**Kick-off: low-cost robot vacuum cleaner**

Our customer supplies floor-care products to a large appliance manufacturer and renegotiates its price every year. It needs an entry model for flats with hard floors and thin rugs: a round robot vacuum cleaner with two side brushes, no brush roller, and a mop cloth that wipes behind it. We plan for 50,000 a year, at a made cost of €40 including battery, without tooling.

**Use**
- Body, bumper included: at most 340 mm across and 85 mm high, to pass under furniture. The brushes may project and must sweep up to the skirting board beside the robot.
- Mass at most 1.8 kg, empty.
- Rating plate: 10.8 V, 16 W, 450 Pa suction, two hours' running per charge.
- At least 0.15 m/s, also near the end of a charge.
- Room for 0.3 litres of dirt, up to 0.1 kg.
- Cross door sills of 10 mm.
- Stop at stairs, and notice furniture at a frontal push of 3 N or less.
- 500 running hours among dust and hair, at 5 to 40 °C.

**Care**
- Dirt and cloth come out by hand. The battery can be replaced with household tools.

**Must fit**
- The customer's 19 V, 0.6 A adapter with its 5.5 × 2.1 mm plug. Full charge within six hours.
- IEC 60335-1 and 60335-2-2. The battery must pass UN 38.3.

**Our shop**
We mould plastics and assemble by hand. Our largest press clamps 320 t, and we have no two-colour press. The line has screwdrivers and simple fixtures, so the product should go together mostly from above, without adjustment.

Next year's price will be lower than this year's. Spend money only where the owner notices it.

## Design

**1. What the brief asks of the machine**

With its dirt the robot may weigh 1.9 kg, or 18.6 N. Each drive wheel carries up to 9.3 N, and all of it if the robot lands on one wheel. I allow drag of 20% of the weight, 3.7 N, for cloth, brushes and rugs. On 60 mm wheels that asks 3.7 / 2 × 0.03 = 0.06 N m each. Lifting a wheel over a 10 mm edge asks 9.3 N × 22.4 mm = 0.21 N m for a moment.

**2. Finding the way for €40**

A laser scanner would map the room, but a turret about 20 mm high on a 75 mm body breaks the 85 mm limit, and it eats into the €40. The robot therefore travels at random and turns at a bump or a step. For this it needs only a bumper with two optical switches, floor sensors and the encoders on the wheel motors.

**3. A 300 mm body, set by the press**

A chassis near the 340 mm limit has about 890 cm² of area. At 0.4 t/cm² it needs 356 t, more than our press has. At 300 mm it needs 283 t.

- The dust bin sits in the middle, between the wheels, and lifts out under a hinged lid. A drawer at the tail would need the space of the blower.
- The battery lies ahead of the bin. Three cells side by side take 57 mm, but only 51 mm lie between the bin's bay and the caster's socket. Stacked in a triangle they take 35 mm and rise to 50 mm above the floor. With the board, button switch and deck above them, this gives the 75 mm height.
- The caster's 40 mm socket fills the room between the battery hatch and the nose sensor.

**4. Wheels that follow the floor**

If the belly rides up on a sill, fixed wheels hang in the air. Each wheel therefore sits on a sprung arm 46.1 mm long. It swings 24°, from 10° to 34° below level, so the wheel drops 46.1 × (sin 34° − sin 10°) = 17.8 mm.

A motor in line with the wheel would reach inboard to x = 56 mm, into the bin, whose side is at 63. I put it on the arm's pivot, ahead of the bin, where it only turns as the arm swings. Its sleeve is the inner pivot.

The spring (0.6 mm wire, 42 coils, 0.25 N/mm) is stretched by 27 mm and pulls with 6.8 N on a 20 mm lever. That puts 3.0 N on the tyre, and 2.5 N at full drop. The robot's weight overcomes it and holds the arm against a rib of the housing.

**5. Small motors, three gear stages**

The 370 motor gives 0.002 N m rated. Stages of 10:44, 12:44 and 12:50 make 67:1. At 73% efficiency the wheel gets 0.1 N m, against 0.06 needed, and 0.4 N m at the current limit, against 0.21. Two stages would need 82-tooth wheels 41 mm across, in an arm 28 mm wide.

Acetal gears run against nylon ones. At the current limit the last nylon pinion carries 0.4 N m / 15 mm = 27 N. Over 3.8 mm of width at module 0.6, with a form factor of 0.35, that is 33 MPa. Moist nylon yields at about 45 MPa at 20 °C, so it bears this for a moment, not for long. At 40 °C it is weaker: the teeth's strength there must be worked out, or the current limit lowered.

The 5 mm steel axle runs in a sintered bush and in the arm's cover. With the whole weight on one wheel, 13 mm from the bush, the cover holds its end with 18.6 × 13 / 10.5 = 23 N. At the gear's seat, where the axle narrows to 4 mm, that makes 23 × 6.5 / 6.3 mm³ = 24 MPa.

**6. Brushes, air and cloth**

- Each brush sweeps a radius of 69 mm about x = 88 mm, so its tips reach 157 mm, about 5 mm past the body. A flat 500 motor and two 10:50 stages drive it with 0.0013 × 25 × 0.8 = 0.026 N m. All four geared motors use the same pinion.
- Dirt enters a 63 × 8.8 mm slot ahead of a rubber lip, which ends 0.8 mm above the floor. The air rises through the bin's flap and felt filter, then sinks behind a partition to the blower. There are no hoses. The exhaust slots open about 1,460 mm², against 380 mm² at the blower's 22 mm inlet.
- The mop carrier hangs on four ramped clips. The cloth clings to three hook tapes.

**7. Touching furniture, stopping at stairs**

The bumper slides 3 mm on two posts. Its two springs (0.21 N/mm each, preloaded by 3 mm) start at 1.3 N, and a vane cuts the switch's beam after 1 mm, at 1.7 N. The nose sensor looks down 32 mm ahead of the trailing caster roller, which leaves 0.15 s at 0.21 m/s. The controller must hold this speed, as a full pack could drive 0.25 m/s.

**8. Power and leads**

The bought pack holds three 3,500 mAh cells with their own protection board. One main board carries the wheel drivers, the switches for brushes and blower, the 0.7 A step-down charger and the start switch. The rocker switch cuts every drive, but charging bypasses it. Sockets along the board's edges differ, so only leads of one kind can be exchanged. Long leads lie in forks between the bin's bay and the wheel housings. The battery's lead is slack enough to unplug the pack outside its hatch.

**9. Making 50,000 a year**

- Body, bin and housings: moulded ABS with drafted sides; the body's outer walls are 2 mm, the bin's 1.5 mm. Slides are spent only where needed, as on the shell's vents and hinge holes.
- Gear arms: glass-filled nylon. Arm covers and brush gearcases: acetal, which serves as bearing too.
- Tyres: TPE moulded over the finished hub, laid into a second mould, since we have no two-colour press.
- Axles and caster stem: cold-headed steel, nickel-plated.
- Foam seals, felt and fabric: die-cut.
- Bought: motors, pinions, blower, battery, switches, charging socket, pins, bushes, tufts and 54 screws.

**10. Assembly and service**

1. Set floor sensors and caster into the chassis.
2. Screw down the brush drives. Lay in the wheel arms, add their housings and hook in the springs.
3. Add nozzle gasket, blower, socket panel, bumper and board, then plug in the leads.
4. Set in the finished bin. Put on the shell, with lid, button and panel fitted.
5. Turn over; drive the shell's six screws, then fit suction plate, battery, door, mop and brushes.

The bin lifts out, the cloth peels off and the caster's roller pulls out by hand. Each brush has one screw. A blade frees the battery door.

**11. Check against the brief**

| Target | Verdict |
|---|---|
| 340 mm across, 85 mm high | Met: 303 and 76.8, with bumper and lid hood |
| 1.8 kg | Met by estimate: about 1.6 kg; to be weighed |
| Sweep to the skirting board | Met: tips pass the body by about 5 mm |
| 10.8 V, 16 W | Met: three cells, 1.5 A |
| 450 Pa | To be tested; the blower is rated 500 Pa |
| Two hours | Met by calculation: 37.8 Wh / 16 W = 2.36 h. Cells of 2,000 mAh cost less, but give 21.6 Wh / 16 W = 1.35 h; with them two hours need an average of 1 A, which I expect only on bare floor. A full run must prove it, as the robot stops at 9 V with some charge left: two hours take 32 Wh, or 85% |
| 0.15 m/s | Met by calculation: at 9 V and rated torque, 4,500 rpm × 0.81 / 67 = 54 rpm, or 0.17 m/s |
| 0.3 litres, 0.1 kg | Met: about 0.34 litres under the filter |
| 10 mm sills | To be tested. Driving forward, a square edge meets the caster's dome where it slopes at 60°, so the push must be tan 60° = 1.7 times the caster's load, plus friction. The drive wheels then meet the edge at 48° and need a grip of tan 48° = 1.1, more than plain rubber can be trusted to give. Unless the tread hooks the edge, the wheels must grow; the dome needs a flatter slope if the tyres can't push the caster up |
| Stairs | Forward to be tested, backward not yet met. No sensor looks down behind, and a robot that backs down a stair can hurt someone. The controller must therefore reverse at most 30 mm at a time, and only when the robot has just driven at least 60 mm straight ahead; otherwise it turns on the spot. The encoders also count a slipping wheel, so a robot that slips could still creep backward, and the test must cover this. To close the hazard it needs a floor sensor at the tail, which isn't in the model yet |
| 3 N frontal push | Met by calculation: 1.7 N plus friction; to be tested |
| 500 hours, 5 to 40 °C | To be tested; the brushed motors are the likely limit, and their maker must state their life at our loads |
| Care by hand, battery by household tools | Met: bin and cloth need no tool, a blade opens the battery door, and the pack unplugs |
| Adapter, six hours | Plug fits. 3.5 Ah / 0.7 A = 5 h plus the final taper; to be tested. At 0.45 A it would take 7.8 h. The pack takes up to 8.8 W of the adapter's 11.4 W, which leaves 2.6 W for the charger's losses |
| IEC 60335, UN 38.3 | To be tested |
| €40 | Not costed, and the larger cells add to it; a priced parts list must settle it before release. Random travel, small brushed motors, a shared pinion and die-cut seals serve it |

At full speed the robot carries 0.035 J and the bumper springs absorb 0.006 J, so a hard hit reaches the stops. Whether the two ABS posts survive 500 hours of such blows is still to be worked out.

design.py (build123d, millimetres) builds the pieces and their assembly, and ends with product, the parts list, where each made piece names the folder of its shop programs. Its other words: bodies: what moves as one, the first standing still; joins: how the copies of a body hold; joints: a tree, each at 0 in the pose drawn; after: joints that move first; holds_by: the pair that keeps a setting, or hand, or load; loose: taken away before the rest moves; stops: copies that meet at the end of a range; couples: gears, screws, belts and cables; rolls: how it runs on the floor; springs: their two ends; cables: drawn only; order: each copy with the way it comes from, and how far; show: about six seconds of the product at work; comes_out: pulls right out; along: threaded on before the wire is fixed; yearly: how many are made in a year; spec: the ratings, loads, sizes and flows of such a product; turn: leaves its place by turning; drives: what moves each axis; tools: tool points with their payload. Part 1 of 3:

FILE: design.py
"""Rollerless robot vacuum cleaner with two side brushes and a mop cloth. The nose points to +y, its right side to +x."""
import functools
import math

from build123d import *


# Mouldings
WALL, THIN, RIB = 2, 1.8, 1.4  # outer walls, inner walls and ribs
DRAFT = 0.6
PLAY = 0.2
PILOT = {2.2: 1.75, 2.6: 2.05, 2.9: 2.3}  # cored holes for the thread-forming screws
CLEAR = {2.2: 2.5, 2.5: 2.7, 2.6: 2.9}
PIN_D, PIN_PRESS, PIN_RUN = 2, 1.97, 2.2
PIN_HEAD, LID_PIN_L, HANDLE_PIN_L = (3.4, 0.6), 28, 8  # the hinge pins, which stop on their heads

# Body
R_BODY, R_BELLY, R_BEVEL, R_NOSE, R_WAIST, R_TOP = 150, 123, 136, 143, 138.5, 143
BELLY, FLANGE, DECK, TOP = 10, 17, 71, 75  # heights over the floor
FLOOR, RIM, CEILING = BELLY + WALL, FLANGE + WALL, DECK - WALL
BEAD = 72.8  # height of the outer rim
GAP_SLANT, GAP_REAR, GAP_FRONT = 27, -7.5, 0.5  # the gaps at the bumper's ends
TOWERS = [(s * x, y) for x, y in ((49, 120), (127.5, 10), (54, -117.5)) for s in (1, -1)]
TOWER_TOP = 54
VENT_X, VENT_HEIGHT = (62, 107), 2.4  # exhaust slots, each side of the tail
VENT_LEVELS = [28 + 5 * k for k in range(7)]

# Lid, panel and button
SEAM_Y, SEAM_GAP = 41.5, 0.8
HINGE_Y, HINGE_Z, LID_OPEN = 36, 70.3, 100
HINGE_X = (81, 85, 104, 108)  # faces of the shell's two lugs
BLADES, BLADE_Y, BLADE_Z = 5, -20, 66.5  # ribs that form each of the lid's hinges: count, rear end and underside
BLADE_TOE = (11, -2.2)  # their stop, from the pin; pushed on its open lid, the robot tips at 7.5 N
HOLD_X, HOLD_Y = 45, (-14, -2, 14)  # the lid's ribs that hold the bin down: rear end, front end and foot of their ramp
MAGNET_Y, MAGNET_D, MAGNET_T, MAGNET_GAP = -126, 6, 2, 0.4  # the pair holds the lid shut with 4.8 N
TROUGH_Y, TROUGH_Z = (37.4, 43.3), 63.7  # room for the lid's front edge
PANEL_EDGE = 0.4
PANEL_SCREWS = [(s * x, y) for x, y in ((24, 127), (108, 62)) for s in (1, -1)]
PANEL_SEAT = 65
BUTTON_Y, BUTTON_W, BUTTON_R = 100.7, 20, 7
BUTTON_FLANGE, BUTTON_FLOAT = (71.9, 73.2), 0.4  # the cap rides on its switch, clear of the panel; a hard push lands it on the deck
THUMB_R, THUMB_H, THUMB_Y = 9.6, 1.8, -145  # raised finger hood at the lid's tail

# Bumper
R_BUMPER, R_BUMPER_LIP, R_SKIRT = 151.5, 144.6, 142.7
SKIRT_Z = (RIM + PLAY, 21)
BUMPER_LIP, LIP_BEVEL, BUMPER_TRAVEL, BUMPER_ROCK = CEILING - 1.3, 0.7, 3, 1.65  # the lip clears the shell's rim with 0.3 of float and 0.7 of tolerance
STRIP_Z, STRIP_Y = (24, 33), 21  # rubber strip
TAB_X, TAB_Y = (22, 42.5), 119  # the skirt's guide tabs
GUIDE_X, GUIDE_Y, GUIDE_D, GUIDE_TOP = 33, 128, 4.4, 25.3
RETURN_X, RETURN_Y, RETURN_D, RETURN_WIRE = 25.5, 101, 5.5, 0.4  # return springs
RETURN_Z = sum(SKIRT_Z) / 2
SKIRT_RIB = 33  # top of the rib that stiffens the skirt's inner edge
KEEPER_ANGLE, KEEPER_HALF, KEEPER_R = 33.5, 1.8, 131.7  # tongues under the shell's wall, which keep the bumper's ends down
KEEPER_TOP, KEEPER_HOOK = 22.2, 25.5  # their hooks catch behind that wall when an end is pulled outward
SENSOR_X, SENSOR_Y, SENSOR_Z = 41.5, 110.5, 29.6  # slotted optical switches, slot down
SENSOR_PITCH, SENSOR_BASE, SENSOR_DEPTH = 19, 3.2, 7.6  # type H21A1
VANE_LEAD, VANE_TOP = 1, 27.5  # a vane cuts the beam after that stroke, and passes on through the slot

# Wheel modules
WHEEL_D, WHEEL_W, WHEEL_X, AXLE_Y = 60, 15, 94, 0
RIM_D, TREAD_COUNT, TREAD_DEPTH = 52, 32, 1.6
WELL_X, WELL_Y = (84, 102.6, 120.6), (-32, -20, 39)
TUB_Y, CURB = 61, 27  # front and foot of the wheel housing
HOOD_ROOF = 53
HOOD_SCREWS = [(77.4, 64), (77.4, 0), (112, -26.6)]
WHEEL_STAGES = [(0.5, 10, 44), (0.5, 12, 44), (0.6, 12, 50)]  # module, pinion, wheel: 67 to 1
SHIFT, BACKLASH = 0.35, 0.09  # profile shift of the pinions; thinning of each tooth, in modules
ARM_X, ARM_SEAM, ARM_W = 102.5, 8.8, 15.5
ARM_R, ARM_END_R, ARM_WALL = 14, 19, 1.6
ARM_SLOPE, ARM_DROP = 10, 24  # degrees under the level when it stands, and its swing from there
ARM_STATIONS = [sum(m * (a + b) / 2 for m, a, b in WHEEL_STAGES[:k]) for k in range(4)]
ARM_SCREWS = [(25.5, 16.5), (25.5, -16.5), (8, 16.5)]  # along and across the arm
ARM_SCREW_SEAT = 13
SLEEVE_L, BEARING_R, STUB_D = 21, 13.8, 7  # the arm's two pivots
AXLE_Z = WHEEL_D / 2
PIVOT_Y = AXLE_Y + ARM_STATIONS[3] * math.cos(math.radians(ARM_SLOPE))
PIVOT_Z = AXLE_Z + ARM_STATIONS[3] * math.sin(math.radians(ARM_SLOPE))
GEAR_LEVELS = [(2.1, 5.1), (5.7, 8.7), (9.6, 13.4)]  # the three large wheels, across the arm
FIRST_RELIEF, AXLE_RELIEF = (9, 0.45), (10.4, 0.6)  # diameter and depth of the grooves in arm and cover in which the gears' gate marks run free
THRUST_D = 6.2  # the ring on the cover that the axle gear bears on
GEAR_PINS, GEAR_PIN_L = (1, 3), 13  # feet and length of the cluster gears' pins
BUSH_D, BUSH_L, BUSH_Z = 9, 5, 2
AXLE_D, AXLE_AF, AXLE_ENDS, AXLE_HEX, AXLE_GROOVE = 5, 4.2, (-17.4, 16.1), (-15, -8), -15.8
SEAT_D, SEAT_Z = 4, 8.5  # the axle gear's knurled seat, and the shoulder that it stops on
CLIP_D, CLIP_GROOVE, CLIP_T = 7, 3.2, 0.6  # DIN 6799
LUG_T, LUG_HALF, LUG_L, LUG_NOTCH = 2.6, 2.5, 20.7, 1  # the spring's lever on the arm
LUG_LEAN = 8  # it leans forward, so that its notch swings evenly about the upright and the spring stays over the housing's roof
ANCHOR_Y, ANCHOR_D, ANCHOR_TOP = -10.1, 4.3, 61.5  # the spring's post; its screw's head stands clear over the coils
PULL_D, PULL_WIRE, PULL_COILS, PULL_HOOK = 5.6, 0.6, 42, 4.4  # wheel spring, and the reach of each hook beyond its coils
PULL_X = ARM_X + ARM_SEAM - LUG_T / 2
PULL_Z = PIVOT_Z + LUG_L * math.cos(math.radians(LUG_LEAN)) - (LUG_HALF - LUG_NOTCH) * math.sin(math.radians(LUG_LEAN))
PULL_SPAN = (ANCHOR_Y - ANCHOR_D / 2, PIVOT_Y + LUG_L * math.sin(math.radians(LUG_LEAN)) + (LUG_HALF - LUG_NOTCH) * math.cos(math.radians(LUG_LEAN)))  # the hooks bear behind the post and in the notch
PULL_Y = (PULL_SPAN[0] + PULL_HOOK, PULL_SPAN[1] - PULL_HOOK)  # ends of the stretched coils
MOTOR_PITCH, MOTOR_BOSS = 17, 6.4  # screws and pilot of the 370 and 500 motors
MOTOR_SEAT = 1.5  # wall under their screws' heads
WHEEL_MOTOR, BRUSH_MOTOR = (24.4, 30.8), (32, 19.5)  # can diameter and length
PINION_Z = (1.7, 5.4)  # from the motor's face
ARMATURE = 0.62  # of the can's diameter

# Side brushes
BRUSH_X, BRUSH_Y, BRUSH_R, BRUSH_Z = 88, 83, 69, 9
BRUSH_ANGLES = {1: 78, -1: 105.5}
HUB_R, HUB_ARM, HUB_SWEEP, HUB_FOOT, HUB_TOP, HUB_AF = 10, 25, 2, BRUSH_Z - 2.4, 15, 5
TUFT_D, TUFT_ROOT, TUFT_WIDE = 2.6, 8, 11
TUFT_Z, TUFT_RAKE = 7, 13  # height of the sockets' mouths and their slope: a free tuft reaches 4 below the floor
HUB_NECK = 8  # radius at which the arms leave the hub's widest line
HUB_WAIST = TUFT_Z + (HUB_ARM - HUB_NECK) * math.tan(math.radians(TUFT_RAKE))
DISH_R, COLLAR_D = (31, 26), 25
PEG_AT = (-11.5, -10)  # the gearcase's dowel, from the brush's axis
BRUSH_STAGES = [(0.5, 10, 50), (0.5, 10, 50)]  # 25 to 1
IDLER_AT, BRUSH_MOTOR_AT = (-15, 0), (-24, 12)
CASE_SCREWS = [(15, -12.5), (-31, -11), (-6, 21)]
CASE_EAR, CASE_TOP, CASE_R = 26.5, 29.5, 15
CASE_LID = CASE_TOP + MOTOR_SEAT
BRUSH_GEAR_Z, IDLER_Z = (21.2, 24.9), (25.6, 28.8)
IDLER_FOOT, IDLER_PIN_L = RIM + 0.8, 11

# Caster
CASTER_Y, SOCKET_R, CARRIER_R = 105.5, 20, 18.2
CARRIER_Z, CARRIER_ROOF, SOCKET_TOP, STEM_TOP = 5, 23.5, 29, 40
ROLLER_D, ROLLER_W, TRAIL = 22, 19, 7
STEM_D = 4
CASTER_PIN_L, JAW_T, JAW_W, JAW_THROAT = 25, 1, 2, 1.7  # the roller's pin, and the open jaws that it snaps into

# Cliff sensors: bearing from +x, and radius of the inner edge
CLIFFS = [(90, 127.5), (14.5, 129), (165.5, 129)]
CLIFF_L, CLIFF_W = 21.4, 5.4
CLIFF_FACE, CLIFF_SEAT, CLIFF_TOP, CLIFF_BOARD_T = 16.3, 17.8, 27, 1
CLIFF_SLOT, BARRIER = (9, 1.5), 2.6  # half sizes of the opening, and half the length of the black block between its two windows
OPTO_X, BAFFLE_Z, PRISM_ANGLE = 5.6, 21.2, 28  # each window is a prism that toes its beam in by 17 degrees, to cross the other on the floor

# Battery
DOOR_X, DOOR_Y, DOOR_TAB, DOOR_TAB_W = 43, (47.7, 85.2), 46, 9
DOOR_MID, DOOR_PLAY = sum(DOOR_Y) / 2, 0.3
DOOR_ARMS = [(-DOOR_X, 5, 0.95), (DOOR_TAB, 3.4, 1.35)]  # a hook and a latch, both square and 1 over their sills: place, half width, barb
PRY_GAP, PRY_TAPER = 1.1, 2  # a blade in the gap at the door's tab levers the latch off its sill
POCKET_TOP, SILL = 51, 28
CELL_D, CELL_PITCH, PACK_L = 19, 18.6, 69  # three sleeved 18650 cells in their wrap
PACK_X, PACK_Y, PACK_Z, PACK_PLAY = 4, 57.7, 12.6, 0.6
PACK_TOP = PACK_Z + CELL_D + CELL_PITCH
PACK_SOCKET_Z, PACK_SOCKET_L = (24, 34), 8  # keyed socket on the pack's end; it opens upward, so plug and leads pass the hatch beside the pack
PAD_SIZE = (40, 10)  # foam that presses the pack onto the door

# Suction path
PLATE_X, PLATE_Y, PLATE_R = 68, (4.2, 40), 18
PLATE_SCREWS = [(54, 10), (0, 9), (-54, 10)]
PLATFORM, GASKET_T, GASKET_GAP = 13.5, 3, 2.05  # seals of soft open-cell foam, squeezed by 32% at about 4 kPa
SLOT_X, SLOT_Y = 31.5, (22.5, 31.3)
LIP_Y, LIP_T, LIP_WING = 20.3, 1.2, ((33.5, 20.3), (37, 26.3))
BIN_X, BIN_Y, BIN_R, BIN_WALL = 63, (-72, 32.8), 10, 1.5  # 0.34 litres under the filter
BIN_REAR_R = 22  # the larger rear corners key the bin in its bay, and the filter and cover in the bin
BIN_Z, BIN_STEP, BIN_LEDGE, COVER_Z = 20, 53.5, 55, (65, 66.6)
COLLAR_TOP, BIN_TOP = BIN_Z - GASKET_GAP, COVER_Z[0] - GASKET_GAP
PARTITION_Y, CHIMNEY_TOP = -58, 51
LATCH_X, LATCH_Y, LATCH_Z, LATCH_BITE = BIN_X + 2, -20, 48, 0.9  # the cover's loop latches, under ribs of the bin
LATCH_T, LATCH_HALF, LATCH_EYE, LATCH_FLARE = 1.5, 9, 4, 5.3  # a fingertip under the flared tab frees each with 3 N, at 0.8% of strain
FLAP_Y, FLAP_Z, FLAP_SWING = 20.1, 49.8, 70
FILTER_T, FRAME_Z, GRIP_Y = 3, (57.1, 58.7), 27  # the fleece is squeezed by 30% between frame and ledge
HANDLE_X, HANDLE_Y, HANDLE_Z, HANDLE_REACH = 34, -18, 68.8, 34
FAN_Y, FAN_Z, FAN_NECK, FAN_BORE = -77.5, 39, 29, 22
FAN_SCREWS, FAN_FOOT = [(35, -86), (-35, -86)], 27

# Mop
MOP_R, MOP_TONGUE, MOP_Y, MOP_Z = 123.5, 64, (-45, 2.5), (4, 5.5)
MOP_CLIPS = [(s * x, y) for x, y in ((50, -12), (88, -62)) for s in (1, -1)]  # the carrier pulls off by hand for dry cleaning
MOP_CLIP_HALF, MOP_BARB, MOP_SILL, MOP_WINDOW, MOP_RAMP = 3.5, 0.7, 16, 2.5, 33
TAPES, TAPE_SIZE = [(0, -22), (48, -80), (-48, -80)], (60, 20)

# Electrics
BOARD_X, BOARD_Y, BOARD_Z, BOARD_T = 42, (46, 124), 56, 1.6
BOARD_SCREWS = [(38, 50.5), (-38, 50.5), (0, 119)]
TACT_H, TACT_TRAVEL = 7, 0.25
PORT_ANGLE, PORT_R, PORT_Z, PORT_SIZE = -22, 144.3, 29, (40, 20)  # recess for socket and switch
JACK_X, ROCKER_X = 9.5, -8
FORK_X, FORK_Y, FORK_Z = 76.5, (20, -40), (33, 42)  # forks that hold the long leads clear of the bin's bay


def sin(degrees):
    return math.sin(math.radians(degrees))


def cos(degrees):
    return math.cos(math.radians(degrees))


def tan(degrees):
    return math.tan(math.radians(degrees))


# Sketches

def rect(x0, x1, y0, y1, r=0):
    with BuildSketch() as outline:
        with Locations(((x0 + x1) / 2, (y0 + y1) / 2)):
            RectangleRounded(abs(x1 - x0), abs(y1 - y0), r) if r else Rectangle(abs(x1 - x0), abs(y1 - y0))
    return outline.sketch


def discs(d, *centres):
    with BuildSketch() as outline:
        with Locations(*(centres or [(0, 0)])):
            Circle(d / 2)
    return outline.sketch


def hexagon(across_flats):
    with BuildSketch() as outline:
        RegularPolygon(across_flats / 2, 6, major_radius=False)
    return outline.sketch


def link(a, b, width):
    """A bar with round ends about two points."""
    with BuildSketch() as outline:
        with Locations(((a[0] + b[0]) / 2, (a[1] + b[1]) / 2)):
            SlotCenterToCenter(math.dist(a, b), width, rotation=math.degrees(math.atan2(b[1] - a[1], b[0] - a[0])))
    return outline.sketch


def polygon(*steps):
    """A closed outline through points; a pair of points is an arc through the first to the second."""
    here, edges = steps[0], []
    for step in (*steps[1:], steps[0]):
        if isinstance(step[0], tuple):
            edges.append(Edge.make_three_point_arc(here, *step))
            here = step[1]
        elif math.dist(here, step) > 1e-6:
            edges.append(Edge.make_line(here, step))
            here = step
    face = Face(Wire(edges))
    return Sketch([face if face.normal_at().Z > 0 else -face])


def polar(r, angle):
    return r * cos(angle), r * sin(angle)


def sector(r0, r1, a0, a1):
    mid = (a0 + a1) / 2
    return polygon(polar(r0, a0), polar(r1, a0), (polar(r1, mid), polar(r1, a1)), polar(r0, a1), (polar(r0, mid), polar(r0, a0)))


def grown(sketch, by):
    with BuildSketch() as outline:
        add(sketch)
        offset(amount=by, kind=Kind.INTERSECTION)
    return outline.sketch


def rounded(sketch, r, *corners):
    """Rounds the corners nearest to the given points, or all of them."""
    with BuildSketch() as outline:
        add(sketch)
        fillet([outline.vertices().sort_by_distance((*c, 0))[0] for c in corners] or outline.vertices(), r)
    return outline.sketch


def flipped(sketch):
    with BuildSketch() as outline:
        add(sketch)
        mirror(about=Plane.YZ, mode=Mode.REPLACE)
    return outline.sketch


def paired(sketch):
    return sketch + flipped(sketch)


def teeth(module, count, shift):
    """Involute spur teeth of 20 degrees, the first on +x."""
    pitch = module * count / 2
    base, tip, root = pitch * cos(20), pitch + module * (0.95 + shift), pitch - module * (1.25 - shift)
    involute = lambda a: math.degrees(math.tan(a) - a)
    half = lambda r: math.degrees(math.pi / 2 + 2 * shift * tan(20) - BACKLASH) / count + involute(math.radians(20)) - involute(math.acos(min(base / r, 1)))
    foot = max(base, root)
    waist = foot + 0.45 * (tip - foot)
    steps = []
    for k in range(count):
        at = lambda r, side: polar(r, k * 360 / count + side * half(r))
        steps += [at(root, -1), at(foot, -1), (at(waist, -1), at(tip, -1)), at(tip, 1), (at(waist, 1), at(foot, 1)), at(root, 1)]
    return polygon(*steps)


def meshed(turn, count, other, toward):
    """How far a wheel of 'other' teeth, which lies toward that bearing, is turned to mesh with a pinion."""
    return toward + 180 + 180 / other - (turn - toward) * count / other


# Features

def drafted(sketch, z0, z1, draft=DRAFT):
    """Solids that rise or sink from the sketch at z0 to z1, and narrow by the draft."""
    solids = [Solid.extrude(Pos(0, 0, z0) * face, (0, 0, z1 - z0)) for face in sketch.faces()]
    neutral = Plane((0, 0, z0), z_dir=(0, 0, z1 - z0))
    return [s.draft([f for f in s.faces() if abs(f.normal_at().Z) < 0.5], neutral, draft) if draft else s for s in solids]


def pad(sketch, z0, z1, draft=DRAFT):
    add(drafted(sketch, z0, z1, draft))


def pocket(sketch, z0, z1, draft=DRAFT):
    add(drafted(sketch, z0, z1, draft), mode=Mode.SUBTRACT)


def hollow(sketch, z0, z1, r, draft=DRAFT):
    """A pocket whose floor at z1 blends into its walls."""
    rooms = drafted(sketch, z0, z1, draft)
    add([room.fillet(r, room.edges().group_by(Axis.Z)[-1 if z1 > z0 else 0]) for room in rooms], mode=Mode.SUBTRACT)


def trim(sketch, z0, z1, draft=DRAFT):
    add(drafted(sketch, z0, z1, draft), mode=Mode.INTERSECT)


def bore(d, z0, z1, *centres):
    pocket(discs(d, *centres), z0, z1, 0)


def pilot(size, z0, z1, *centres):
    """Cores the holes for thread-forming screws of that size, which enter at z0."""
    pocket(discs(PILOT[size] + abs(z1 - z0) * tan(DRAFT), *centres), z0, z1)


def lead_in(d, z, way, *centres, size=0.3):
    """Chamfers the mouth of holes that run from z along way."""
    pocket(discs(d + 2 * size, *centres), z, z + way * (size + 0.1), 45)


def turned(*profile):
    """The solid of revolution of an outline of radii and heights."""
    return Solid.revolve(Plane.XZ * polygon(*profile).face(), 360, Axis.Z)


def along_x(sketch, x0, x1):
    """Extrudes an outline of y and z."""
    return [Solid.extrude(Plane.YZ.offset(x0) * face, (x1 - x0, 0, 0)) for face in sketch.faces()]


def along_y(sketch, y0, y1):
    """Extrudes an outline of x and z."""
    return [Solid.extrude(Plane.XZ.offset(-y0) * face, (0, y1 - y0, 0)) for face in sketch.faces()]


def fence(inside, wall, z0, z1, lean=-DRAFT):
    """A wall round an outline, which thins toward z1."""
    with BuildPart() as ring:
        pad(grown(inside, wall), z0, z1)
        pocket(inside, z0, z1, lean)
    return ring.part


def arch(y, z, r, base):
    """A half circle about y, z on drafted legs that reach to the height base."""
    flare = abs(z - base) * tan(1)
    return polygon((y - r, z), (y - r - flare, base), (y + r + flare, base), (y + r, z), ((y, z + math.copysign(r, z - base)), (y - r, z)))


def lug(x0, x1, y, z, r, base):
    """A hinge lug about an axis along x."""
    with BuildPart() as eye:
        add(along_x(arch(y, z, r, base), min(x0, x1) - 1, max(x0, x1) + 1))
        trim(rect(x0, x1, y - 2 * r, y + 2 * r), base, z + math.copysign(2 * r, z - base))
    return eye.part


def mirrored(part, plane=Plane.YZ):
    with BuildPart() as other:
        add(part)
        mirror(about=plane, mode=Mode.REPLACE)
    return other.part


def both_sides(solids):
    return [*solids, *(s.mirror(Plane.YZ) for s in solids)]


def pin_holes(d, y, z, tip, mouth):
    """A hole along x on each side, from a chamfered mouth in to tip."""
    hole = turned((0, tip), (d / 2, tip), (d / 2, mouth - 0.35), (d / 2 + 0.45, mouth + 0.1), (0, mouth + 0.1))
    return both_sides([Location((0, y, z), (0, 90, 0)) * hole])


def left_and_right(points, origin=(0, 0)):
    return [(s * (origin[0] + x), origin[1] + y) for s in (1, -1) for x, y in points]


# Outlines that several pieces share

def behind(y):
    """All that lies behind the slanted gap that meets the rim at y."""
    out, near = (220, y + 70 * tan(GAP_SLANT)), (120, y - 30 * tan(GAP_SLANT))
    return polygon(out, near, (-near[0], near[1]), (-out[0], out[1]), (-220, -220), (220, -220))


def ahead(y):
    return rect(-200, 200, -200, 200) - behind(y)


def tub():
    (x0, x1, x2), (y0, y1, _) = WELL_X, WELL_Y
    return rounded(polygon((x0, y0), (x1, y0), (x1, y1), (x2, y1), (x2, TUB_Y), (x0, TUB_Y)), 5, (x2, TUB_Y))


def wells():
    return paired(tub() & rect(0, 150, -50, WELL_Y[2]))


def plate_outline():
    return rounded(rect(-PLATE_X, PLATE_X, *PLATE_Y), PLATE_R, (PLATE_X, PLATE_Y[1]), (-PLATE_X, PLATE_Y[1]))


def slot_outline(more=0):
    return rect(-SLOT_X - more, SLOT_X + more, SLOT_Y[0] - more, SLOT_Y[1] + more, 0.5 + more)


def lip_outline(t):
    (x0, y0), (x1, y1) = LIP_WING
    slope = math.degrees(math.atan2(y1 - y0, x1 - x0))
    side = lambda s: [(x0 + s * t / 2 * tan(slope / 2), y0 - s * t / 2), (x1 + s * t / 2 * sin(slope), y1 - s * t / 2 * cos(slope))]
    right = side(1) + side(-1)[::-1]
    return polygon(*right, *[(-x, y) for x, y in right[::-1]])


def bin_outline(more=0):
    box = rect(-BIN_X - more, BIN_X + more, BIN_Y[0] - more, BIN_Y[1] + more)
    box = rounded(box, BIN_R + more, (BIN_X, BIN_Y[1]), (-BIN_X, BIN_Y[1]))
    return rounded(box, BIN_REAR_R + more, (BIN_X, BIN_Y[0]), (-BIN_X, BIN_Y[0]))


def bay_outline(more=0):
    return bin_outline(2.1 + more) + rect(-BIN_X - 10.3 - more, BIN_X + 10.3 + more, LATCH_Y - 14 - more, LATCH_Y + 14 + more, 3 + more)


def filter_outline():
    """It covers the bin to just behind the partition; two legs keep it there."""
    return bin_outline() - rect(13 - BIN_X, BIN_X - 13, -100, PARTITION_Y - 3)


def mop_outline(less=0):
    shape = discs(2 * (MOP_R - less)) & (rect(-150, 150, -150, MOP_Y[0] - less) + rect(less - MOP_TONGUE, MOP_TONGUE - less, -60, MOP_Y[1] - less))
    shape = rounded(shape, 8 + less, (MOP_TONGUE, MOP_Y[0]), (-MOP_TONGUE, MOP_Y[0]))
    shape = rounded(shape, max(6 - less, 2), (MOP_R, MOP_Y[0]), (-MOP_R, MOP_Y[0]))
    return rounded(shape, 2, (MOP_TONGUE, MOP_Y[1]), (-MOP_TONGUE, MOP_Y[1]))


def at_mop_clips(inner, outer, half):
    """A rectangle at each of the mop carrier's clips, measured outward from the clip's face."""
    places = [rect(x + math.copysign(1, x) * inner, x + math.copysign(1, x) * outer, y - half, y + half) for x, y in MOP_CLIPS]
    return places[0] + places[1:]


def mop_slots(more=0):
    return at_mop_clips(-2.3 - more, PLAY + more, MOP_CLIP_HALF + PLAY + more)


def pack_pad(more=0):
    return Pos(PACK_X, PACK_Y) * rect(-PAD_SIZE[0] / 2 - more, PAD_SIZE[0] / 2 + more, -PAD_SIZE[1] / 2 - more, PAD_SIZE[1] / 2 + more, 1 + more)


def button_outline(more=0):
    half = BUTTON_W / 2 + more
    return rect(-half, half, BUTTON_Y - half, BUTTON_Y + half, BUTTON_R + more)


def cliff_place(angle, r):
    return Rot(0, 0, angle - 90) * Pos(0, r + CLIFF_W / 2, 0)


def cliff_outline(more=0):
    return rect(-CLIFF_L / 2 - more, CLIFF_L / 2 + more, -CLIFF_W / 2 - more, CLIFF_W / 2 + more, max(0.8 + more, 0.3))


def cliff_slot(less=0):
    return rect(less - CLIFF_SLOT[0], CLIFF_SLOT[0] - less, less - CLIFF_SLOT[1], CLIFF_SLOT[1] - less)


def cliff_tunnel(less=0):
    return rect(BARRIER + less, CLIFF_L / 2 - 1.1 - less, 1.1 + less - CLIFF_W / 2, CLIFF_W / 2 - 1.1 - less)


def at_cliffs(sketch):
    places = [cliff_place(*c) * sketch for c in CLIFFS]
    return places[0] + places[1:]


def at_port(sketch):
    """Turns an outline of radius and breadth to the socket panel."""
    return Rot(0, 0, PORT_ANGLE) * sketch


def on_arm(along, across=0):
    """A point of the gear arm, whose x points to the tail and whose y points down."""
    return along * cos(ARM_SLOPE) - across * sin(ARM_SLOPE), along * sin(ARM_SLOPE) + across * cos(ARM_SLOPE)


def arm_outline(less=0):
    return link((0, 0), on_arm(ARM_STATIONS[3]), 2 * (ARM_R - less)) + discs(2 * (ARM_END_R - less), on_arm(ARM_STATIONS[3]))


def arm_ears():
    ears = [link(on_arm(a, b), on_arm(a, b * 0.8), 5.4) for a, b in ARM_SCREWS]
    return ears[0] + ears[1:]


def case_outline(less=0):
    return link((0, 0), IDLER_AT, 2 * (CASE_R - less)) + link(IDLER_AT, BRUSH_MOTOR_AT, 2 * (CASE_R - 1.2 - less))


def case_flange():
    return case_outline() + [link(at, root, 6.4) for at, root in zip(CASE_SCREWS, ((0, 0), IDLER_AT, IDLER_AT))]


BRUSH_MOTOR_BEARING = math.degrees(math.atan2(BRUSH_MOTOR_AT[1] - IDLER_AT[1], BRUSH_MOTOR_AT[0] - IDLER_AT[0]))
BRUSH_MOTOR_SCREWS = [tuple(c + d for c, d in zip(BRUSH_MOTOR_AT, polar(MOTOR_PITCH / 2, BRUSH_MOTOR_BEARING + a))) for a in (90, -90)]
BAY_REAR = BIN_Y[0] - 2.1
SENSOR_SCREWS = left_and_right([(SENSOR_X + s * SENSOR_PITCH / 2, SENSOR_Y) for s in (1, -1)])


# Chassis

def door_tab(more=0):
    return rect(DOOR_X - 2, DOOR_TAB + more, DOOR_MID - DOOR_TAB_W / 2, DOOR_MID + DOOR_TAB_W / 2, 1)


def snap_arm(x, y, half, thick, root, catch, barb, ramp=0):
    """An arm that rises from root, with a barb on its outer face whose holding face starts at the height catch."""
    lean, tip = (catch - root) * tan(DRAFT), catch + ramp
    section = [(0, root), (lean, catch), (lean + barb, tip), (lean + barb, tip + 0.6), (1.2 - thick, tip + 2.8), (0.3 - thick, tip + 2.8), (-thick, root)]
    with BuildPart() as arm:
        add(along_y(polygon(*[(x + math.copysign(1, x) * u, z) for u, z in section]), y - half - 1, y + half + 1))
        trim(rect(x - 5, x + 5, y - half, y + half), root, tip + 3)
    return arm.part


def battery_windows():
    """Openings in the battery pocket's ends: their sills catch the door's barbs, and the pack's lead comes in by one."""
    ends = [rect(s * (DOOR_X - 2), s * (DOOR_TAB + 4), DOOR_MID - 6.5, DOOR_MID + 6.5) for s in (1, -1)]
    return drafted(ends[0] + ends[1], SILL, POCKET_TOP + 4, -DRAFT)


def make_chassis():
    plan = (discs(2 * R_BODY) & behind(GAP_REAR)) + discs(2 * R_WAIST) + (discs(2 * R_NOSE) & ahead(GAP_FRONT))
    root = BELLY + 1
    brushes = left_and_right([(BRUSH_X, BRUSH_Y)])
    case_bosses = left_and_right(CASE_SCREWS, (BRUSH_X, BRUSH_Y))
    hood_bosses = left_and_right(HOOD_SCREWS)
    guides = left_and_right([(GUIDE_X, GUIDE_Y)])
    caster = (0, CASTER_Y)
    hatch = grown(rect(-DOOR_X, DOOR_X, *DOOR_Y, 2), DOOR_PLAY)
    pry = grown(door_tab(PRY_GAP - DOOR_PLAY), DOOR_PLAY)
    with BuildPart() as battery_room:
        pad(hatch, BELLY, POCKET_TOP)
        pad(pry, BELLY, SILL, PRY_TAPER)
        pad(pack_pad(0.5), POCKET_TOP, PACK_TOP + GASKET_GAP)
        pocket(discs(2 * SOCKET_R + 2.8, caster), BELLY, POCKET_TOP, -DRAFT)
        for y in (DOOR_MID - 12, DOOR_MID + 12):  # ribs that locate the pack and seat the door
            for s in (1, -1):
                pocket(rect(PACK_X + s * (PACK_L / 2 + PACK_PLAY), s * (DOOR_X + 2), y - 1, y + 1), POCKET_TOP, FLOOR)
        pocket(paired(rect(25, 27, PACK_Y + CELL_D / 2 + CELL_PITCH * cos(30) + PACK_PLAY / 2, DOOR_Y[1] + 2)), POCKET_TOP, FLOOR)
    with BuildPart() as saddles:
        pad(rect(WELL_X[0] - THIN, WELL_X[0], PIVOT_Y - BEARING_R + PLAY, PIVOT_Y + BEARING_R - PLAY), CURB, CURB + 3, 0)
        pad(rect(WELL_X[2], WELL_X[2] + THIN, PIVOT_Y - STUB_D / 2, PIVOT_Y + STUB_D / 2), CURB, PIVOT_Z - STUB_D / 2 - 0.15)
    with BuildPart() as bay_curb:
        pad(bay_outline(THIN), RIM, root, -DRAFT)
        pocket(bay_outline(), RIM, root)
        pad(rect(-FAN_NECK / 2, FAN_NECK / 2, BAY_REAR - THIN, BAY_REAR), RIM, FAN_Z - 7)
        add(along_y(discs(FAN_NECK + 2 * PLAY, (0, FAN_Z)), BAY_REAR - 3, BAY_REAR + 1), mode=Mode.SUBTRACT)
    with BuildPart() as bin_guides:  # they push the bin back onto the blower's neck
        near, far, top = BIN_Y[1], BIN_Y[1] + 1.9, BIN_Z + 7
        add(along_x(polygon((near, root), (far + 0.6, root), (far + 0.6, RIM), (far, RIM), (far - 0.1, top), (near + 1.1, top), (near + 0.14, top - 3)), -BIN_X, BIN_X))
        trim(paired(rect(44, 52, near - 1, far + 2)), root, top)
    with BuildPart() as forks:
        for y in FORK_Y:
            pad(paired(rect(FORK_X - 4, FORK_X + 4, y - 1, y + 1)), root, FORK_Z[1])
        pocket(paired(rect(FORK_X - 0.65, FORK_X + 0.65, -100, 100)), *FORK_Z, -DRAFT)
    with BuildPart() as chassis:
        pad(discs(2 * R_BODY + 20), BELLY, RIM, 0)
        add(turned((0, FLOOR), (R_BELLY - 0.5, FLOOR), (R_BEVEL - 0.5, RIM), (0, RIM)), mode=Mode.SUBTRACT)
        add([Pos(*at) * turned((0, root), (DISH_R[0] + 1.7, root), (DISH_R[1] + 1, RIM), (0, RIM)) for at in brushes])
        pad(sector(R_BODY - WALL - 1.7, R_BODY - WALL - 0.3, -170, -36), RIM, RIM + 2.5, 0)  # locates the shell
        # screw towers and bosses
        pad(discs(9.3, *TOWERS), root, TOWER_TOP)
        pad(discs(5.4, *case_bosses), root, CASE_EAR)
        pad(discs(5.8, *hood_bosses, *FAN_SCREWS), root, CURB)
        pad(mop_slots(RIB), root, MOP_SILL)
        # wheel wells
        add(both_sides(fence(tub(), THIN + 0.2, root, CURB).solids()))
        add(both_sides(saddles.solids()))
        pad(paired(rect(WELL_X[2] + 1, TOWERS[2][0] - 2.5, TOWERS[2][1] - 3.6, TOWERS[2][1] + 3.6)), root, CURB)  # ties a tower to each well
        # battery pocket, caster socket and the board's posts
        pad(grown(hatch, THIN), BELLY, POCKET_TOP + THIN)
        pad(grown(pry, RIB), BELLY, SILL)
        pad(pack_pad(0.5 + THIN), POCKET_TOP, PACK_TOP + GASKET_GAP + THIN)
        pad(discs(2 * (SOCKET_R + THIN), caster), BELLY, SOCKET_TOP + WALL)
        pad(discs(8, caster), SOCKET_TOP, STEM_TOP)
        pad(discs(5, *BOARD_SCREWS[:2]), POCKET_TOP, BOARD_Z)
        pad(discs(6, BOARD_SCREWS[2]), SOCKET_TOP, BOARD_Z)
        # suction platform and bin bay
        pad(grown(plate_outline(), WALL), root, PLATFORM + WALL)
        pad(slot_outline(2.8), PLATFORM, COLLAR_TOP)
        pad(discs(5, *PLATE_SCREWS), PLATFORM, RIM)
        pad(paired(rect(39, 39 + RIB, BIN_Y[0] + 8, SLOT_Y[1] - 2)), root, BIN_Z)
        add([bay_curb.part, bin_guides.part, forks.part])
        # cliff sensor pockets
        pad(at_cliffs(rect(-13.4, 13.4, -CLIFF_W / 2 - 1.4, CLIFF_W / 2 + 1.4, 1.5)), root, CLIFF_SEAT)
        pad(at_cliffs(cliff_outline(1.25)), CLIFF_SEAT, CLIFF_TOP - 3)
        pocket(at_cliffs(cliff_outline(0.1)), CLIFF_SEAT, CLIFF_TOP, -DRAFT)
        # bumper guides, spring cradles and sensor bosses
        pad(discs(GUIDE_D + 0.2, *guides), GUIDE_TOP - 10, GUIDE_TOP)
        pad(discs(6.3, *SENSOR_SCREWS), root, SENSOR_Z)
        pad(paired(rect(SOCKET_R, RETURN_X + 4.5, RETURN_Y - 1.7, RETURN_Y + 6)), root, RETURN_Z + 3.5)
        pocket(paired(rect(RETURN_X - 2.9, RETURN_X + 2.9, RETURN_Y, RETURN_Y + 7)), FLOOR, RETURN_Z + 4, -DRAFT)
        pad(paired(rect(RETURN_X - RIB / 2, RETURN_X + RIB / 2, RETURN_Y - 1, RETURN_Y + 5.5)), root, RETURN_Z - RETURN_D / 2 - 0.05)
        # grooved posts for the socket panel
        for s in (1, -1):
            pad(at_port(rect(PORT_R - 3.3, PORT_R + 1.5, s * (PORT_SIZE[0] / 2 + 0.4), s * (PORT_SIZE[0] / 2 + 3.6))), RIM, PORT_Z)
        pocket(at_port(rect(PORT_R - THIN - 0.1, PORT_R + 0.1, -PORT_SIZE[0] / 2 - 2.1, PORT_SIZE[0] / 2 + 2.1)), RIM, PORT_Z + 1, -DRAFT)
        # the underside
        add(turned((R_BELLY, BELLY), (R_BEVEL, FLANGE), (180, FLANGE), (180, 0), (R_BELLY, 0)), mode=Mode.SUBTRACT)
        dish = polygon((0, BELLY - 1), (DISH_R[0] + 5, BELLY - 1), (DISH_R[0] + 5, BELLY - 0.6), (DISH_R[0], BELLY), (DISH_R[1], FLANGE), (0, FLANGE))
        dish = rounded(rounded(dish, 4, (DISH_R[1], FLANGE)), 5, (DISH_R[0], BELLY))
        add([Pos(*at) * Solid.revolve(Plane.XZ * dish.face(), 360, Axis.Z) for at in brushes], mode=Mode.SUBTRACT)
        trim(plan, 0, TOP, 0)
        add(battery_room.part, mode=Mode.SUBTRACT)
        add(battery_windows(), mode=Mode.SUBTRACT)
        pocket(discs(2 * SOCKET_R, caster), BELLY, SOCKET_TOP)
        pocket(discs(3.2, BOARD_SCREWS[2]), SOCKET_TOP, BOARD_Z - 6)
        pocket(grown(plate_outline(), PLAY), BELLY, PLATFORM)
        pocket(slot_outline(), PLATFORM, RIM, -DRAFT)
        pocket(wells(), root, CURB, -DRAFT)
        pocket(wells(), root, 0, 0)
        add(both_sides(along_x(discs(2 * BEARING_R, (PIVOT_Y, PIVOT_Z)), WELL_X[0] - 2.5, WELL_X[0] + 1)), mode=Mode.SUBTRACT)
        pocket(at_cliffs(rounded(polygon((-12, -2.7), (12, -2.7), (12, -0.5), (9.6, 2.5), (-9.6, 2.5), (-12, -0.5)), 0.6)), BELLY, CLIFF_FACE)
        pocket(at_cliffs(cliff_slot()), CLIFF_FACE - 1, CLIFF_SEAT + 1, 0)
        pocket(mop_slots(), BELLY, MOP_SILL)
        # holes
        pocket(discs(6.3, *TOWERS), BELLY, TOWER_TOP - WALL)
        bore(CLEAR[2.6], TOWER_TOP - 3, TOWER_TOP, *TOWERS)
        bore(COLLAR_D + 2 * PLAY, FLANGE - 1, RIM, *brushes)
        bore(2.6, FLANGE - 1, RIM, *left_and_right([PEG_AT], (BRUSH_X, BRUSH_Y)))
        pocket(discs(STEM_D + 0.33, caster), SOCKET_TOP, STEM_TOP)
        lead_in(STEM_D + 0.33, SOCKET_TOP, 1, caster, size=0.5)
        pilot(2.2, CASE_EAR, RIM + 1, *case_bosses)
        pilot(2.6, CURB, RIM, *hood_bosses, *FAN_SCREWS)
        pilot(2.2, BOARD_Z, BOARD_Z - 7, *BOARD_SCREWS)
        pilot(2.2, BELLY, RIM, *PLATE_SCREWS)
        pilot(2.2, GUIDE_TOP, GUIDE_TOP - 7.2, *guides)
        pilot(2.9, SENSOR_Z, FLOOR + 1, *SENSOR_SCREWS)
    return chassis.part


def make_battery_door():
    bearers = [PACK_X + s * (PACK_L / 2 - 5) for s in (1, -1)]
    with BuildPart() as door:
        pad(rect(-DOOR_X, DOOR_X, *DOOR_Y, 2) + door_tab() - discs(2 * SOCKET_R + 3.2, (0, CASTER_Y)), BELLY, FLOOR, 0)
        for x in bearers:  # the pack stands on these
            pad(rect(x - RIB / 2, x + RIB / 2, DOOR_Y[0] + 3, DOOR_Y[1] - 4), FLOOR, PACK_Z, 0)
        for y in (DOOR_MID + 5.5, DOOR_MID + 14.8):  # keep the door from bowing off its sills in a fall
            pad(rect(3 - DOOR_X, DOOR_X - 1.5, y - 0.6, y + 0.6), FLOOR, FLOOR + 7)
        add([snap_arm(x, DOOR_MID, half, THIN, FLOOR, SILL + 0.05, barb) for x, half, barb in DOOR_ARMS])
    return door.part


def make_battery_pad():
    with BuildPart() as foam:
        pad(pack_pad(), 0, GASKET_T, 0)
    return foam.part


def make_suction_plate():
    with BuildPart() as plate:
        pad(plate_outline(), BELLY, FLOOR, 0)
        pad(plate_outline() - grown(plate_outline(), -RIB), FLOOR, PLATFORM, 0)
        pad(slot_outline(1.3) + discs(8, *PLATE_SCREWS), FLOOR, PLATFORM, 0)
        pocket(slot_outline(), BELLY, PLATFORM, 0)
        pocket(lip_outline(LIP_T + 0.1), BELLY, PLATFORM, 0)
        bore(5, BELLY, FLOOR, *PLATE_SCREWS)
        bore(CLEAR[2.2], FLOOR, PLATFORM, *PLATE_SCREWS)
    return plate.part


def make_scraper_lip():
    with BuildPart() as lip:
        pad(lip_outline(LIP_T), 0.8, PLATFORM, 0)
        pad(rect(-LIP_WING[0][0], LIP_WING[0][0], LIP_Y - 4.5, LIP_Y), FLOOR - 0.2, PLATFORM, 0)  # clamped root
    return lip.part


def make_nozzle_gasket():
    with BuildPart() as gasket:
        pad(slot_outline(3.2) - slot_outline(), 0, GASKET_T, 0)
    return gasket.part


# Upper shell, panel, lid and button

def shell_front_room():
    """What is cut from the rear wall to make room for the bumper."""
    return drafted(ahead(GAP_REAR + 0.3), CEILING, RIM - 20, -DRAFT)


def vent_slots():
    """The two patches of exhaust slots, cored from the tail."""
    middle = sum(VENT_X) / 2
    slots = [rect(middle + s * 0.8, edge, z, z + VENT_HEIGHT) for z in VENT_LEVELS for s, edge in zip((-1, 1), VENT_X)]
    return along_y(paired(slots[0] + slots[1:]), -R_BODY, -95)


def port_notch():
    return drafted(at_port(rect(R_TOP, R_BODY + 2, -PORT_SIZE[0] / 2 - 0.4, PORT_SIZE[0] / 2 + 0.4)), RIM, PORT_Z + PORT_SIZE[1] / 2 + 0.1)


def fan_notch():
    return along_y(arch(0, FAN_Z, FAN_NECK / 2 + PLAY, RIM), BAY_REAR - 4, BAY_REAR + 1)


def hinge_holes():
    return pin_holes(PIN_PRESS, HINGE_Y, HINGE_Z, HINGE_X[0] - 1, HINGE_X[3])


def trough():
    """The channel across the deck into which the lid's front edge swings."""
    return rect(-160, 160, *TROUGH_Y) + paired(rect(HINGE_X[0] - 2, 160, HINGE_Y - 3.2, TROUGH_Y[1]))


def hinge_room(more=0):
    """A groove for the lid's hinge blades, and a well ahead of it; their toes stop on its rear wall."""
    floor, groove = HINGE_Z - BLADE_TOE[0] - 0.9, BLADE_Z - 0.3
    stop = HINGE_Y + BLADE_TOE[0] * cos(LID_OPEN) + BLADE_TOE[1] * sin(LID_OPEN)
    with BuildPart() as room:
        pad(paired(rect(HINGE_X[1] - more, HINGE_X[2] + more, BLADE_Y - 1 - more, HINGE_Y + BLADE_TOE[0] + 1 + more)), floor - more, CEILING if more else TOP, -DRAFT)
        pocket(rect(-160, 160, -160, stop - more), floor - more, groove - more)
    return room.part

def make_upper_shell():
    lean = (BEAD - RIM) * tan(DRAFT)
    with BuildPart() as rear:
        add(turned((0, RIM), (R_BODY, RIM), (R_BODY - lean, BEAD - 0.6), (R_BODY - lean - 0.6, BEAD), (R_BODY - 2.1, BEAD), (R_BODY - 3.5, DECK), (0, DECK)))
        add(shell_front_room(), mode=Mode.SUBTRACT)
        pocket(ahead(GAP_REAR + 0.3), CEILING, TOP, 0)
    with BuildPart() as room:
        pad(discs(2 * (R_BODY - WALL)) & behind(GAP_REAR - 2.3), RIM, CEILING)
        pad(discs(2 * (R_WAIST - 2.1)), RIM, CEILING)
    with BuildPart() as trough_walls:
        pad(grown(trough(), THIN), CEILING, TROUGH_Z - THIN)
        trim(discs(2 * R_WAIST - 2), RIM, TOP, 0)
    with BuildPart() as shell:
        add(rear.part)
        pad(discs(2 * R_WAIST), CEILING, RIM)
        pad(discs(2 * R_TOP), CEILING, DECK, 0)
        front = rect(-160, 160, TROUGH_Y[1] + 0.3, 160)
        pad(discs(2 * R_TOP + 2.6) & front, CEILING, TOP - 0.4)  # rim round the front panel
        pocket(discs(2 * R_TOP), DECK, TOP, -DRAFT)
        add(room.part, mode=Mode.SUBTRACT)
        pad(bay_outline(THIN), RIM, CEILING, -DRAFT)
        add([trough_walls.part, hinge_room(THIN)])
        for angle, r in CLIFFS:  # ribs that keep the cliff sensors in their pockets
            x = 7 if angle < 90 else -7
            pad(cliff_place(angle, r) * rect(x - 1, x + 1, -1, R_WAIST - 1.2 - r - CLIFF_W / 2), CEILING, CLIFF_TOP + CLIFF_BOARD_T + PLAY)
        pad(discs(MAGNET_D + 3.4, (0, MAGNET_Y)), CEILING, DECK - MAGNET_GAP - MAGNET_T - 1.6)
        pad(discs(6.2, *TOWERS), CEILING, TOWER_TOP)
        pad(discs(9.4, *PANEL_SCREWS), CEILING, PANEL_SEAT)
        pad(paired(rect(30, 30 + RIB, -R_TOP, BAY_REAR - 34)), CEILING, CEILING - 5)
        pocket(bay_outline(), RIM, TOP, -DRAFT)
        pocket(trough(), TROUGH_Z, TOP, -DRAFT)
        add([lug(s * HINGE_X[0], s * HINGE_X[3], HINGE_Y, HINGE_Z, 2.2, TROUGH_Z) for s in (1, -1)])
        pad(paired(rect(HINGE_X[0] + 0.3, HINGE_X[3] - 0.3, HINGE_Y - 4, HINGE_Y)), TROUGH_Z, DECK)  # ties the lugs to the deck
        add([hinge_room(), *hinge_holes()], mode=Mode.SUBTRACT)
        bore(MAGNET_D + 0.1, DECK - MAGNET_GAP - MAGNET_T, DECK, (0, MAGNET_Y))
        pocket(discs(5.6, *PANEL_SCREWS), PANEL_SEAT + WALL, TOP, -DRAFT)
        bore(CLEAR[2.2], PANEL_SEAT, DECK, *PANEL_SCREWS)
        pilot(2.6, TOWER_TOP, CEILING - 1, *TOWERS)
        lead_in(PILOT[2.6], TOWER_TOP, 1, *TOWERS)
        pocket(button_outline(-2.5), CEILING, DECK, 0)
        pocket(paired(rect(TAB_X[0] - 1.5, TAB_X[1] + 1.5, 120, 150)), RIM, GUIDE_TOP + 1)  # ways for the bumper's tabs
        pocket(paired(sector(R_WAIST - 4.5, R_TOP, KEEPER_ANGLE - 4, KEEPER_ANGLE + 4)), RIM, KEEPER_TOP + 0.3)
        add([*vent_slots(), *port_notch(), *fan_notch()], mode=Mode.SUBTRACT)
    return shell.part


def make_front_panel():
    edge = SEAM_Y + SEAM_GAP / 2
    under = TOP - WALL
    with BuildPart() as panel:
        pad(discs(2 * (R_TOP - PLAY)) & rect(-160, 160, edge, 160), under, TOP, 0)
        chamfer(panel.edges().group_by(Axis.Z)[-1], PANEL_EDGE)
        add(along_x(polygon((edge - 1, under), (edge + 0.9, under), (edge - 1, under + 1.9)), -160, 160), mode=Mode.SUBTRACT)  # the lid's edge passes here
        feet = rect(-160, 160, TROUGH_Y[1] + 1, 160)
        pad((discs(2 * (R_TOP - PLAY)) - discs(2 * (R_TOP - PLAY - 1.2))) & feet, under, DECK, 0)
        pad(rect(-125, 125, 50, 51.2) + paired(rect(20, 21.2, 51, 120)) + paired(rect(70, 71.2, 51, 118)), under, DECK, 0)
        pad(discs(5, *PANEL_SCREWS), under, PANEL_SEAT + WALL)
        pilot(2.2, PANEL_SEAT + WALL, under, *PANEL_SCREWS)
        pocket(button_outline(0.25), under, TOP, 0)
        pocket(button_outline(1.8), under, BUTTON_FLANGE[1] + BUTTON_FLOAT, 0)
        pocket(button_outline(0.65), TOP, TOP - 0.5, 45)
    return panel.part


def thumb_dome(top):
    """A flat spherical cap on a steep foot."""
    crown, rise = THUMB_R - 0.5, THUMB_H - 0.6
    ball = (crown ** 2 + rise ** 2) / (2 * rise)
    cap = ((ball * sin(7), top - ball * (1 - cos(7))), (0, top))
    return Pos(0, THUMB_Y, 0) * Rot(0, 0, -90) * turned((0, top - rise - 1.1), (THUMB_R + 0.4, top - rise - 1.1), (crown, top - rise), cap)


def make_lid():
    edge = SEAM_Y - SEAM_GAP / 2
    under = TOP - WALL
    spine, pitch = sum(HINGE_X[1:3]) / 2, (HINGE_X[2] - HINGE_X[1] - RIB - 0.6) / (BLADES - 1)
    toe = (HINGE_Y + BLADE_TOE[0], HINGE_Z + BLADE_TOE[1])
    with BuildPart() as blades:
        add(along_x(polygon((BLADE_Y, TOP - 1), (BLADE_Y + 0.1, DECK + 0.2), (HINGE_Y - 10, BLADE_Z), (HINGE_Y, BLADE_Z), toe, (toe[0] + 0.05, under - 0.3), (edge, under - 0.3), (edge, TOP - 1)), -160, 160))
        rows = [Pos(spine + (k - BLADES // 2) * pitch, 0) * rect(-RIB / 2, RIB / 2, BLADE_Y - 1, toe[0] + 1) for k in range(BLADES)]
        trim(paired(rows[0] + rows[1:]), TOP - 1, BLADE_Z)
    with BuildPart() as holders:  # with the lid open they stand 4 clear of the bay, and their ramps face the rising bin
        rear, front, foot = HOLD_Y
        add(along_x(polygon((rear - 3, under), (rear, COVER_Z[1] + 0.1), (front, COVER_Z[1] + 0.1), (foot, under)), -160, 160))
        trim(paired(rect(HOLD_X - 0.6, HOLD_X + 0.6, rear - 4, foot + 1)), under, COVER_Z[1])
    with BuildPart() as lid:
        pad(discs(2 * R_TOP) & rect(-160, 160, -160, edge), under, TOP, 0)
        chamfer(lid.edges().group_by(Axis.Z)[-1], 0.6)
        add(thumb_dome(TOP + THUMB_H) & drafted(discs(2 * R_TOP - 0.3), TOP - 1, 2 * TOP, 0)[0])
        feet = rect(-160, 160, -160, HINGE_Y - 5) - rect(-THUMB_R - 2, THUMB_R + 2, -160, -130)
        pad((discs(2 * R_TOP) - discs(2 * R_TOP - 2.6)) & feet, under, DECK, 0)
        pad(paired(rect(spine - 0.6, spine + 0.6, -104, BLADE_Y + 1)) + rect(-spine, spine, -86.2, -85) + (rect(-160, 160, HINGE_Y - 6.2, HINGE_Y - 5) & discs(2 * R_TOP - 1)), under, DECK, 0)
        pad(discs(MAGNET_D + 2.3, (0, MAGNET_Y)) - discs(MAGNET_D + 0.1, (0, MAGNET_Y)), under, DECK + 0.3, 0)
        add(thumb_dome(under + THUMB_H), mode=Mode.SUBTRACT)
        pocket(paired(rect(HINGE_X[0] - 0.5, HINGE_X[3] + 0.5, HINGE_Y + 0.5, edge + 1)), under, under + 0.7, 0)
        add([blades.part, holders.part])
        add(both_sides(along_x(discs(PIN_RUN, (HINGE_Y, HINGE_Z)), HINGE_X[1], HINGE_X[2])), mode=Mode.SUBTRACT)
    return lid.part


def make_button_cap():
    low, high = BUTTON_FLANGE
    with BuildPart() as cap:
        pad(button_outline(-0.1), high, TOP + 0.4, 0)
        fillet(cap.edges().group_by(Axis.Z)[-1], 0.8)
        pad(button_outline(1.3), low, high, 0)
        pocket(button_outline(-1.7), low, high + 0.4, 0)
        pad(discs(3.6, (0, BUTTON_Y)), high + 0.4, BOARD_Z + BOARD_T + TACT_H)
    return cap.part


def make_socket_panel():
    w, h = PORT_SIZE[0] / 2, PORT_SIZE[1] / 2
    with BuildPart() as panel:
        pad(rect(-w - 2, w + 2, -h, h), -THIN, 0, 0)
        add(fence(rect(1.4 - w, w - 1.4, 1.4 - h, h - 1.4, 1.5), 1.4, 0, 4))
        pocket(discs(12.2, (JACK_X, 0)) & rect(-w, w, -5.6, 5.6), -THIN, 0, 0)  # M12 barrel socket with flats
        pocket(rect(ROCKER_X - 6.8, ROCKER_X + 6.8, -4.25, 4.25), -THIN, 0, 0)  # rocker switch 15 x 10.5
    return panel.part


# Bumper

def make_bumper():
    low, lip = SKIRT_Z[1], BUMPER_LIP
    at = lambda r, z: (r - (z - low) * tan(DRAFT), z)
    inner = R_BUMPER - WALL
    with BuildPart() as room:
        add(turned((0, low), (inner, low), at(inner, lip - WALL), (0, lip - WALL)))
        trim(ahead(GAP_FRONT + 2.3), low, TOP)
        for angle in range(22, 180, 34):  # stiffening ribs
            pocket(Rot(0, 0, angle) * rect(inner - 2.2, inner + 1, -1, 1), lip - WALL, low + 6)
    with BuildPart() as bumper:
        add(turned((R_BUMPER_LIP - 0.5, low), (R_BUMPER, low), at(R_BUMPER, BEAD - 0.7), at(R_BUMPER - 0.7, BEAD), at(inner + 0.2, BEAD), (inner - 1.3, lip), (R_BUMPER_LIP + LIP_BEVEL, lip), (R_BUMPER_LIP, lip - LIP_BEVEL)))
        trim(ahead(GAP_FRONT), low, TOP)
        add(room.part, mode=Mode.SUBTRACT)
    return bumper.part


def make_bumper_skirt():
    low, high = SKIRT_Z
    slots = paired(link((GUIDE_X, GUIDE_Y), (GUIDE_X, GUIDE_Y + BUMPER_TRAVEL), GUIDE_D + 0.2) + rect(GUIDE_X - 2.6, GUIDE_X + 2.6, GUIDE_Y - GUIDE_D / 2 - 0.1, GUIDE_Y + BUMPER_TRAVEL + GUIDE_D / 2 + 0.1, 2))
    keepers = lambda r: paired(sector(KEEPER_R, r, KEEPER_ANGLE - KEEPER_HALF, KEEPER_ANGLE + KEEPER_HALF))
    with BuildPart() as skirt:
        add(turned((R_SKIRT, low), (R_BUMPER - 4.3, low), (R_BUMPER - 4, FLANGE + 1), (R_BUMPER - 2.8, FLANGE + 1), ((R_BUMPER - 0.8, FLANGE + 1.9), (R_BUMPER, high)), (R_SKIRT, high)))
        trim(ahead(GAP_FRONT), 0, TOP, 0)
        pad(sector(R_BUMPER - WALL - 1.3, R_BUMPER - WALL - 0.1, 3, 177), high, high + 1.5, 0)  # tongue that locates the bumper
        pad(paired(rect(*TAB_X, TAB_Y, 150)) & discs(2 * R_SKIRT + 2), low, high, 0)
        pad(paired(rect(RETURN_X - 1.9, RETURN_X + 1.9, TAB_Y - 7, TAB_Y + 2, 0.8)), low, high, 0)  # spring tongues
        pad(paired(rect(SENSOR_X - 1.5, SENSOR_X + 1.5, SENSOR_Y + VANE_LEAD, TAB_Y + 2)), low, high, 0)
        pad(paired(rect(SENSOR_X - 0.65, SENSOR_X + 0.65, SENSOR_Y + VANE_LEAD, TAB_Y + 2)), high, VANE_TOP)
        pad(keepers(R_BUMPER - WALL - 0.8), low, KEEPER_TOP, 0)
        pad(keepers(KEEPER_R + THIN), KEEPER_TOP, KEEPER_HOOK)
        pad(sector(R_SKIRT, R_SKIRT + THIN, 2, 178), high, SKIRT_RIB)
        pad(grown(slots, 1.4), high, GUIDE_TOP - 0.3)
        pocket(slots, low, GUIDE_TOP, -DRAFT)
    return skirt.part


def make_bumper_strip():
    at = lambda more, z: (R_BUMPER + more - (z - SKIRT_Z[1]) * tan(DRAFT), z)
    with BuildPart() as strip:
        add(turned(at(0, STRIP_Z[0]), at(0.7, STRIP_Z[0] + 0.4), at(0.7, STRIP_Z[1] - 0.4), at(0, STRIP_Z[1])))
        trim(rect(-160, 160, STRIP_Y, 160), 0, TOP, 0)
    return strip.part


def make_spring(d, wire, length):
    with BuildPart() as spring:
        pad(discs(d) - discs(d - 2 * wire), 0, length, 0)
    return spring.part


def make_bumper_spring():
    return make_spring(RETURN_D, RETURN_WIRE, TAB_Y - RETURN_Y)


def make_wheel_spring():
    return make_spring(PULL_D, PULL_WIRE, PULL_Y[1] - PULL_Y[0])


# Wheel modules

@functools.cache
def make_right_wheel_housing():
    roof = HOOD_ROOF + THIN
    x0, x1, x2 = WELL_X
    reach = lambda lean: LUG_HALF / cos(lean) + (roof - PIVOT_Z) * tan(lean)

    def wheel_arch(more):
        with BuildPart() as vault:
            add(along_x(discs(WHEEL_D + 4 + 2 * more, (AXLE_Y, AXLE_Z)), x0 - 5, x1 + 5))
            trim(rect(x0 - more, x1 + more, AXLE_Y - 27, AXLE_Y + 27), CURB, TOP)
        return vault.part

    with BuildPart() as housing:
        pad(grown(tub(), THIN), CURB, roof)
        add(wheel_arch(THIN))
        ears = [link(at, root, 6.6) for at, root in zip(HOOD_SCREWS, ((x0 + 4, HOOD_SCREWS[0][1]), (x0, HOOD_SCREWS[1][1]), (HOOD_SCREWS[2][0], WELL_Y[1])))]
        pad(ears[0] + ears[1:], CURB, CURB + WALL, 0)
        x, y = HOOD_SCREWS[2]
        pad(rect(x - 4.6, x + 4.6, y - 1, WELL_Y[1]), CURB, CURB + WALL, 0)
        pad(rect(x - 4.6, x - 3.2, y - 1, WELL_Y[1]) + rect(x + 3.2, x + 4.6, y - 1, WELL_Y[1]), CURB + WALL, CURB + 12)  # gussets against the spring's pull
        pad(discs(ANCHOR_D, (PULL_X, ANCHOR_Y)), roof, ANCHOR_TOP)
        hollow(tub(), CURB, HOOD_ROOF, 0.8)
        add(wheel_arch(0), mode=Mode.SUBTRACT)
        pad(rect(ARM_X + 3, x2, AXLE_Y - 1, AXLE_Y + 1), HOOD_ROOF, AXLE_Z + ARM_END_R)  # the arm bears on this rib
        add(housing_notches(), mode=Mode.SUBTRACT)
        pocket(rect(PULL_X - 2, PULL_X + 2, PIVOT_Y - reach(ARM_DROP - LUG_LEAN), PIVOT_Y + reach(LUG_LEAN) + 1), HOOD_ROOF, roof, 0)  # the slot's end stops the drop
        bore(CLEAR[2.6], CURB, CURB + WALL, *HOOD_SCREWS)
        pilot(2.2, ANCHOR_TOP, HOOD_ROOF, (PULL_X, ANCHOR_Y))
    return housing.part


def housing_notches():
    return [*along_x(arch(PIVOT_Y, PIVOT_Z, BEARING_R, CURB), WELL_X[0] - 3, WELL_X[0] + 1), *along_x(arch(PIVOT_Y, PIVOT_Z, STUB_D / 2 + 0.15, CURB), WELL_X[2] - 1, WELL_X[2] + 3)]


def make_left_wheel_housing():
    return mirrored(make_right_wheel_housing())
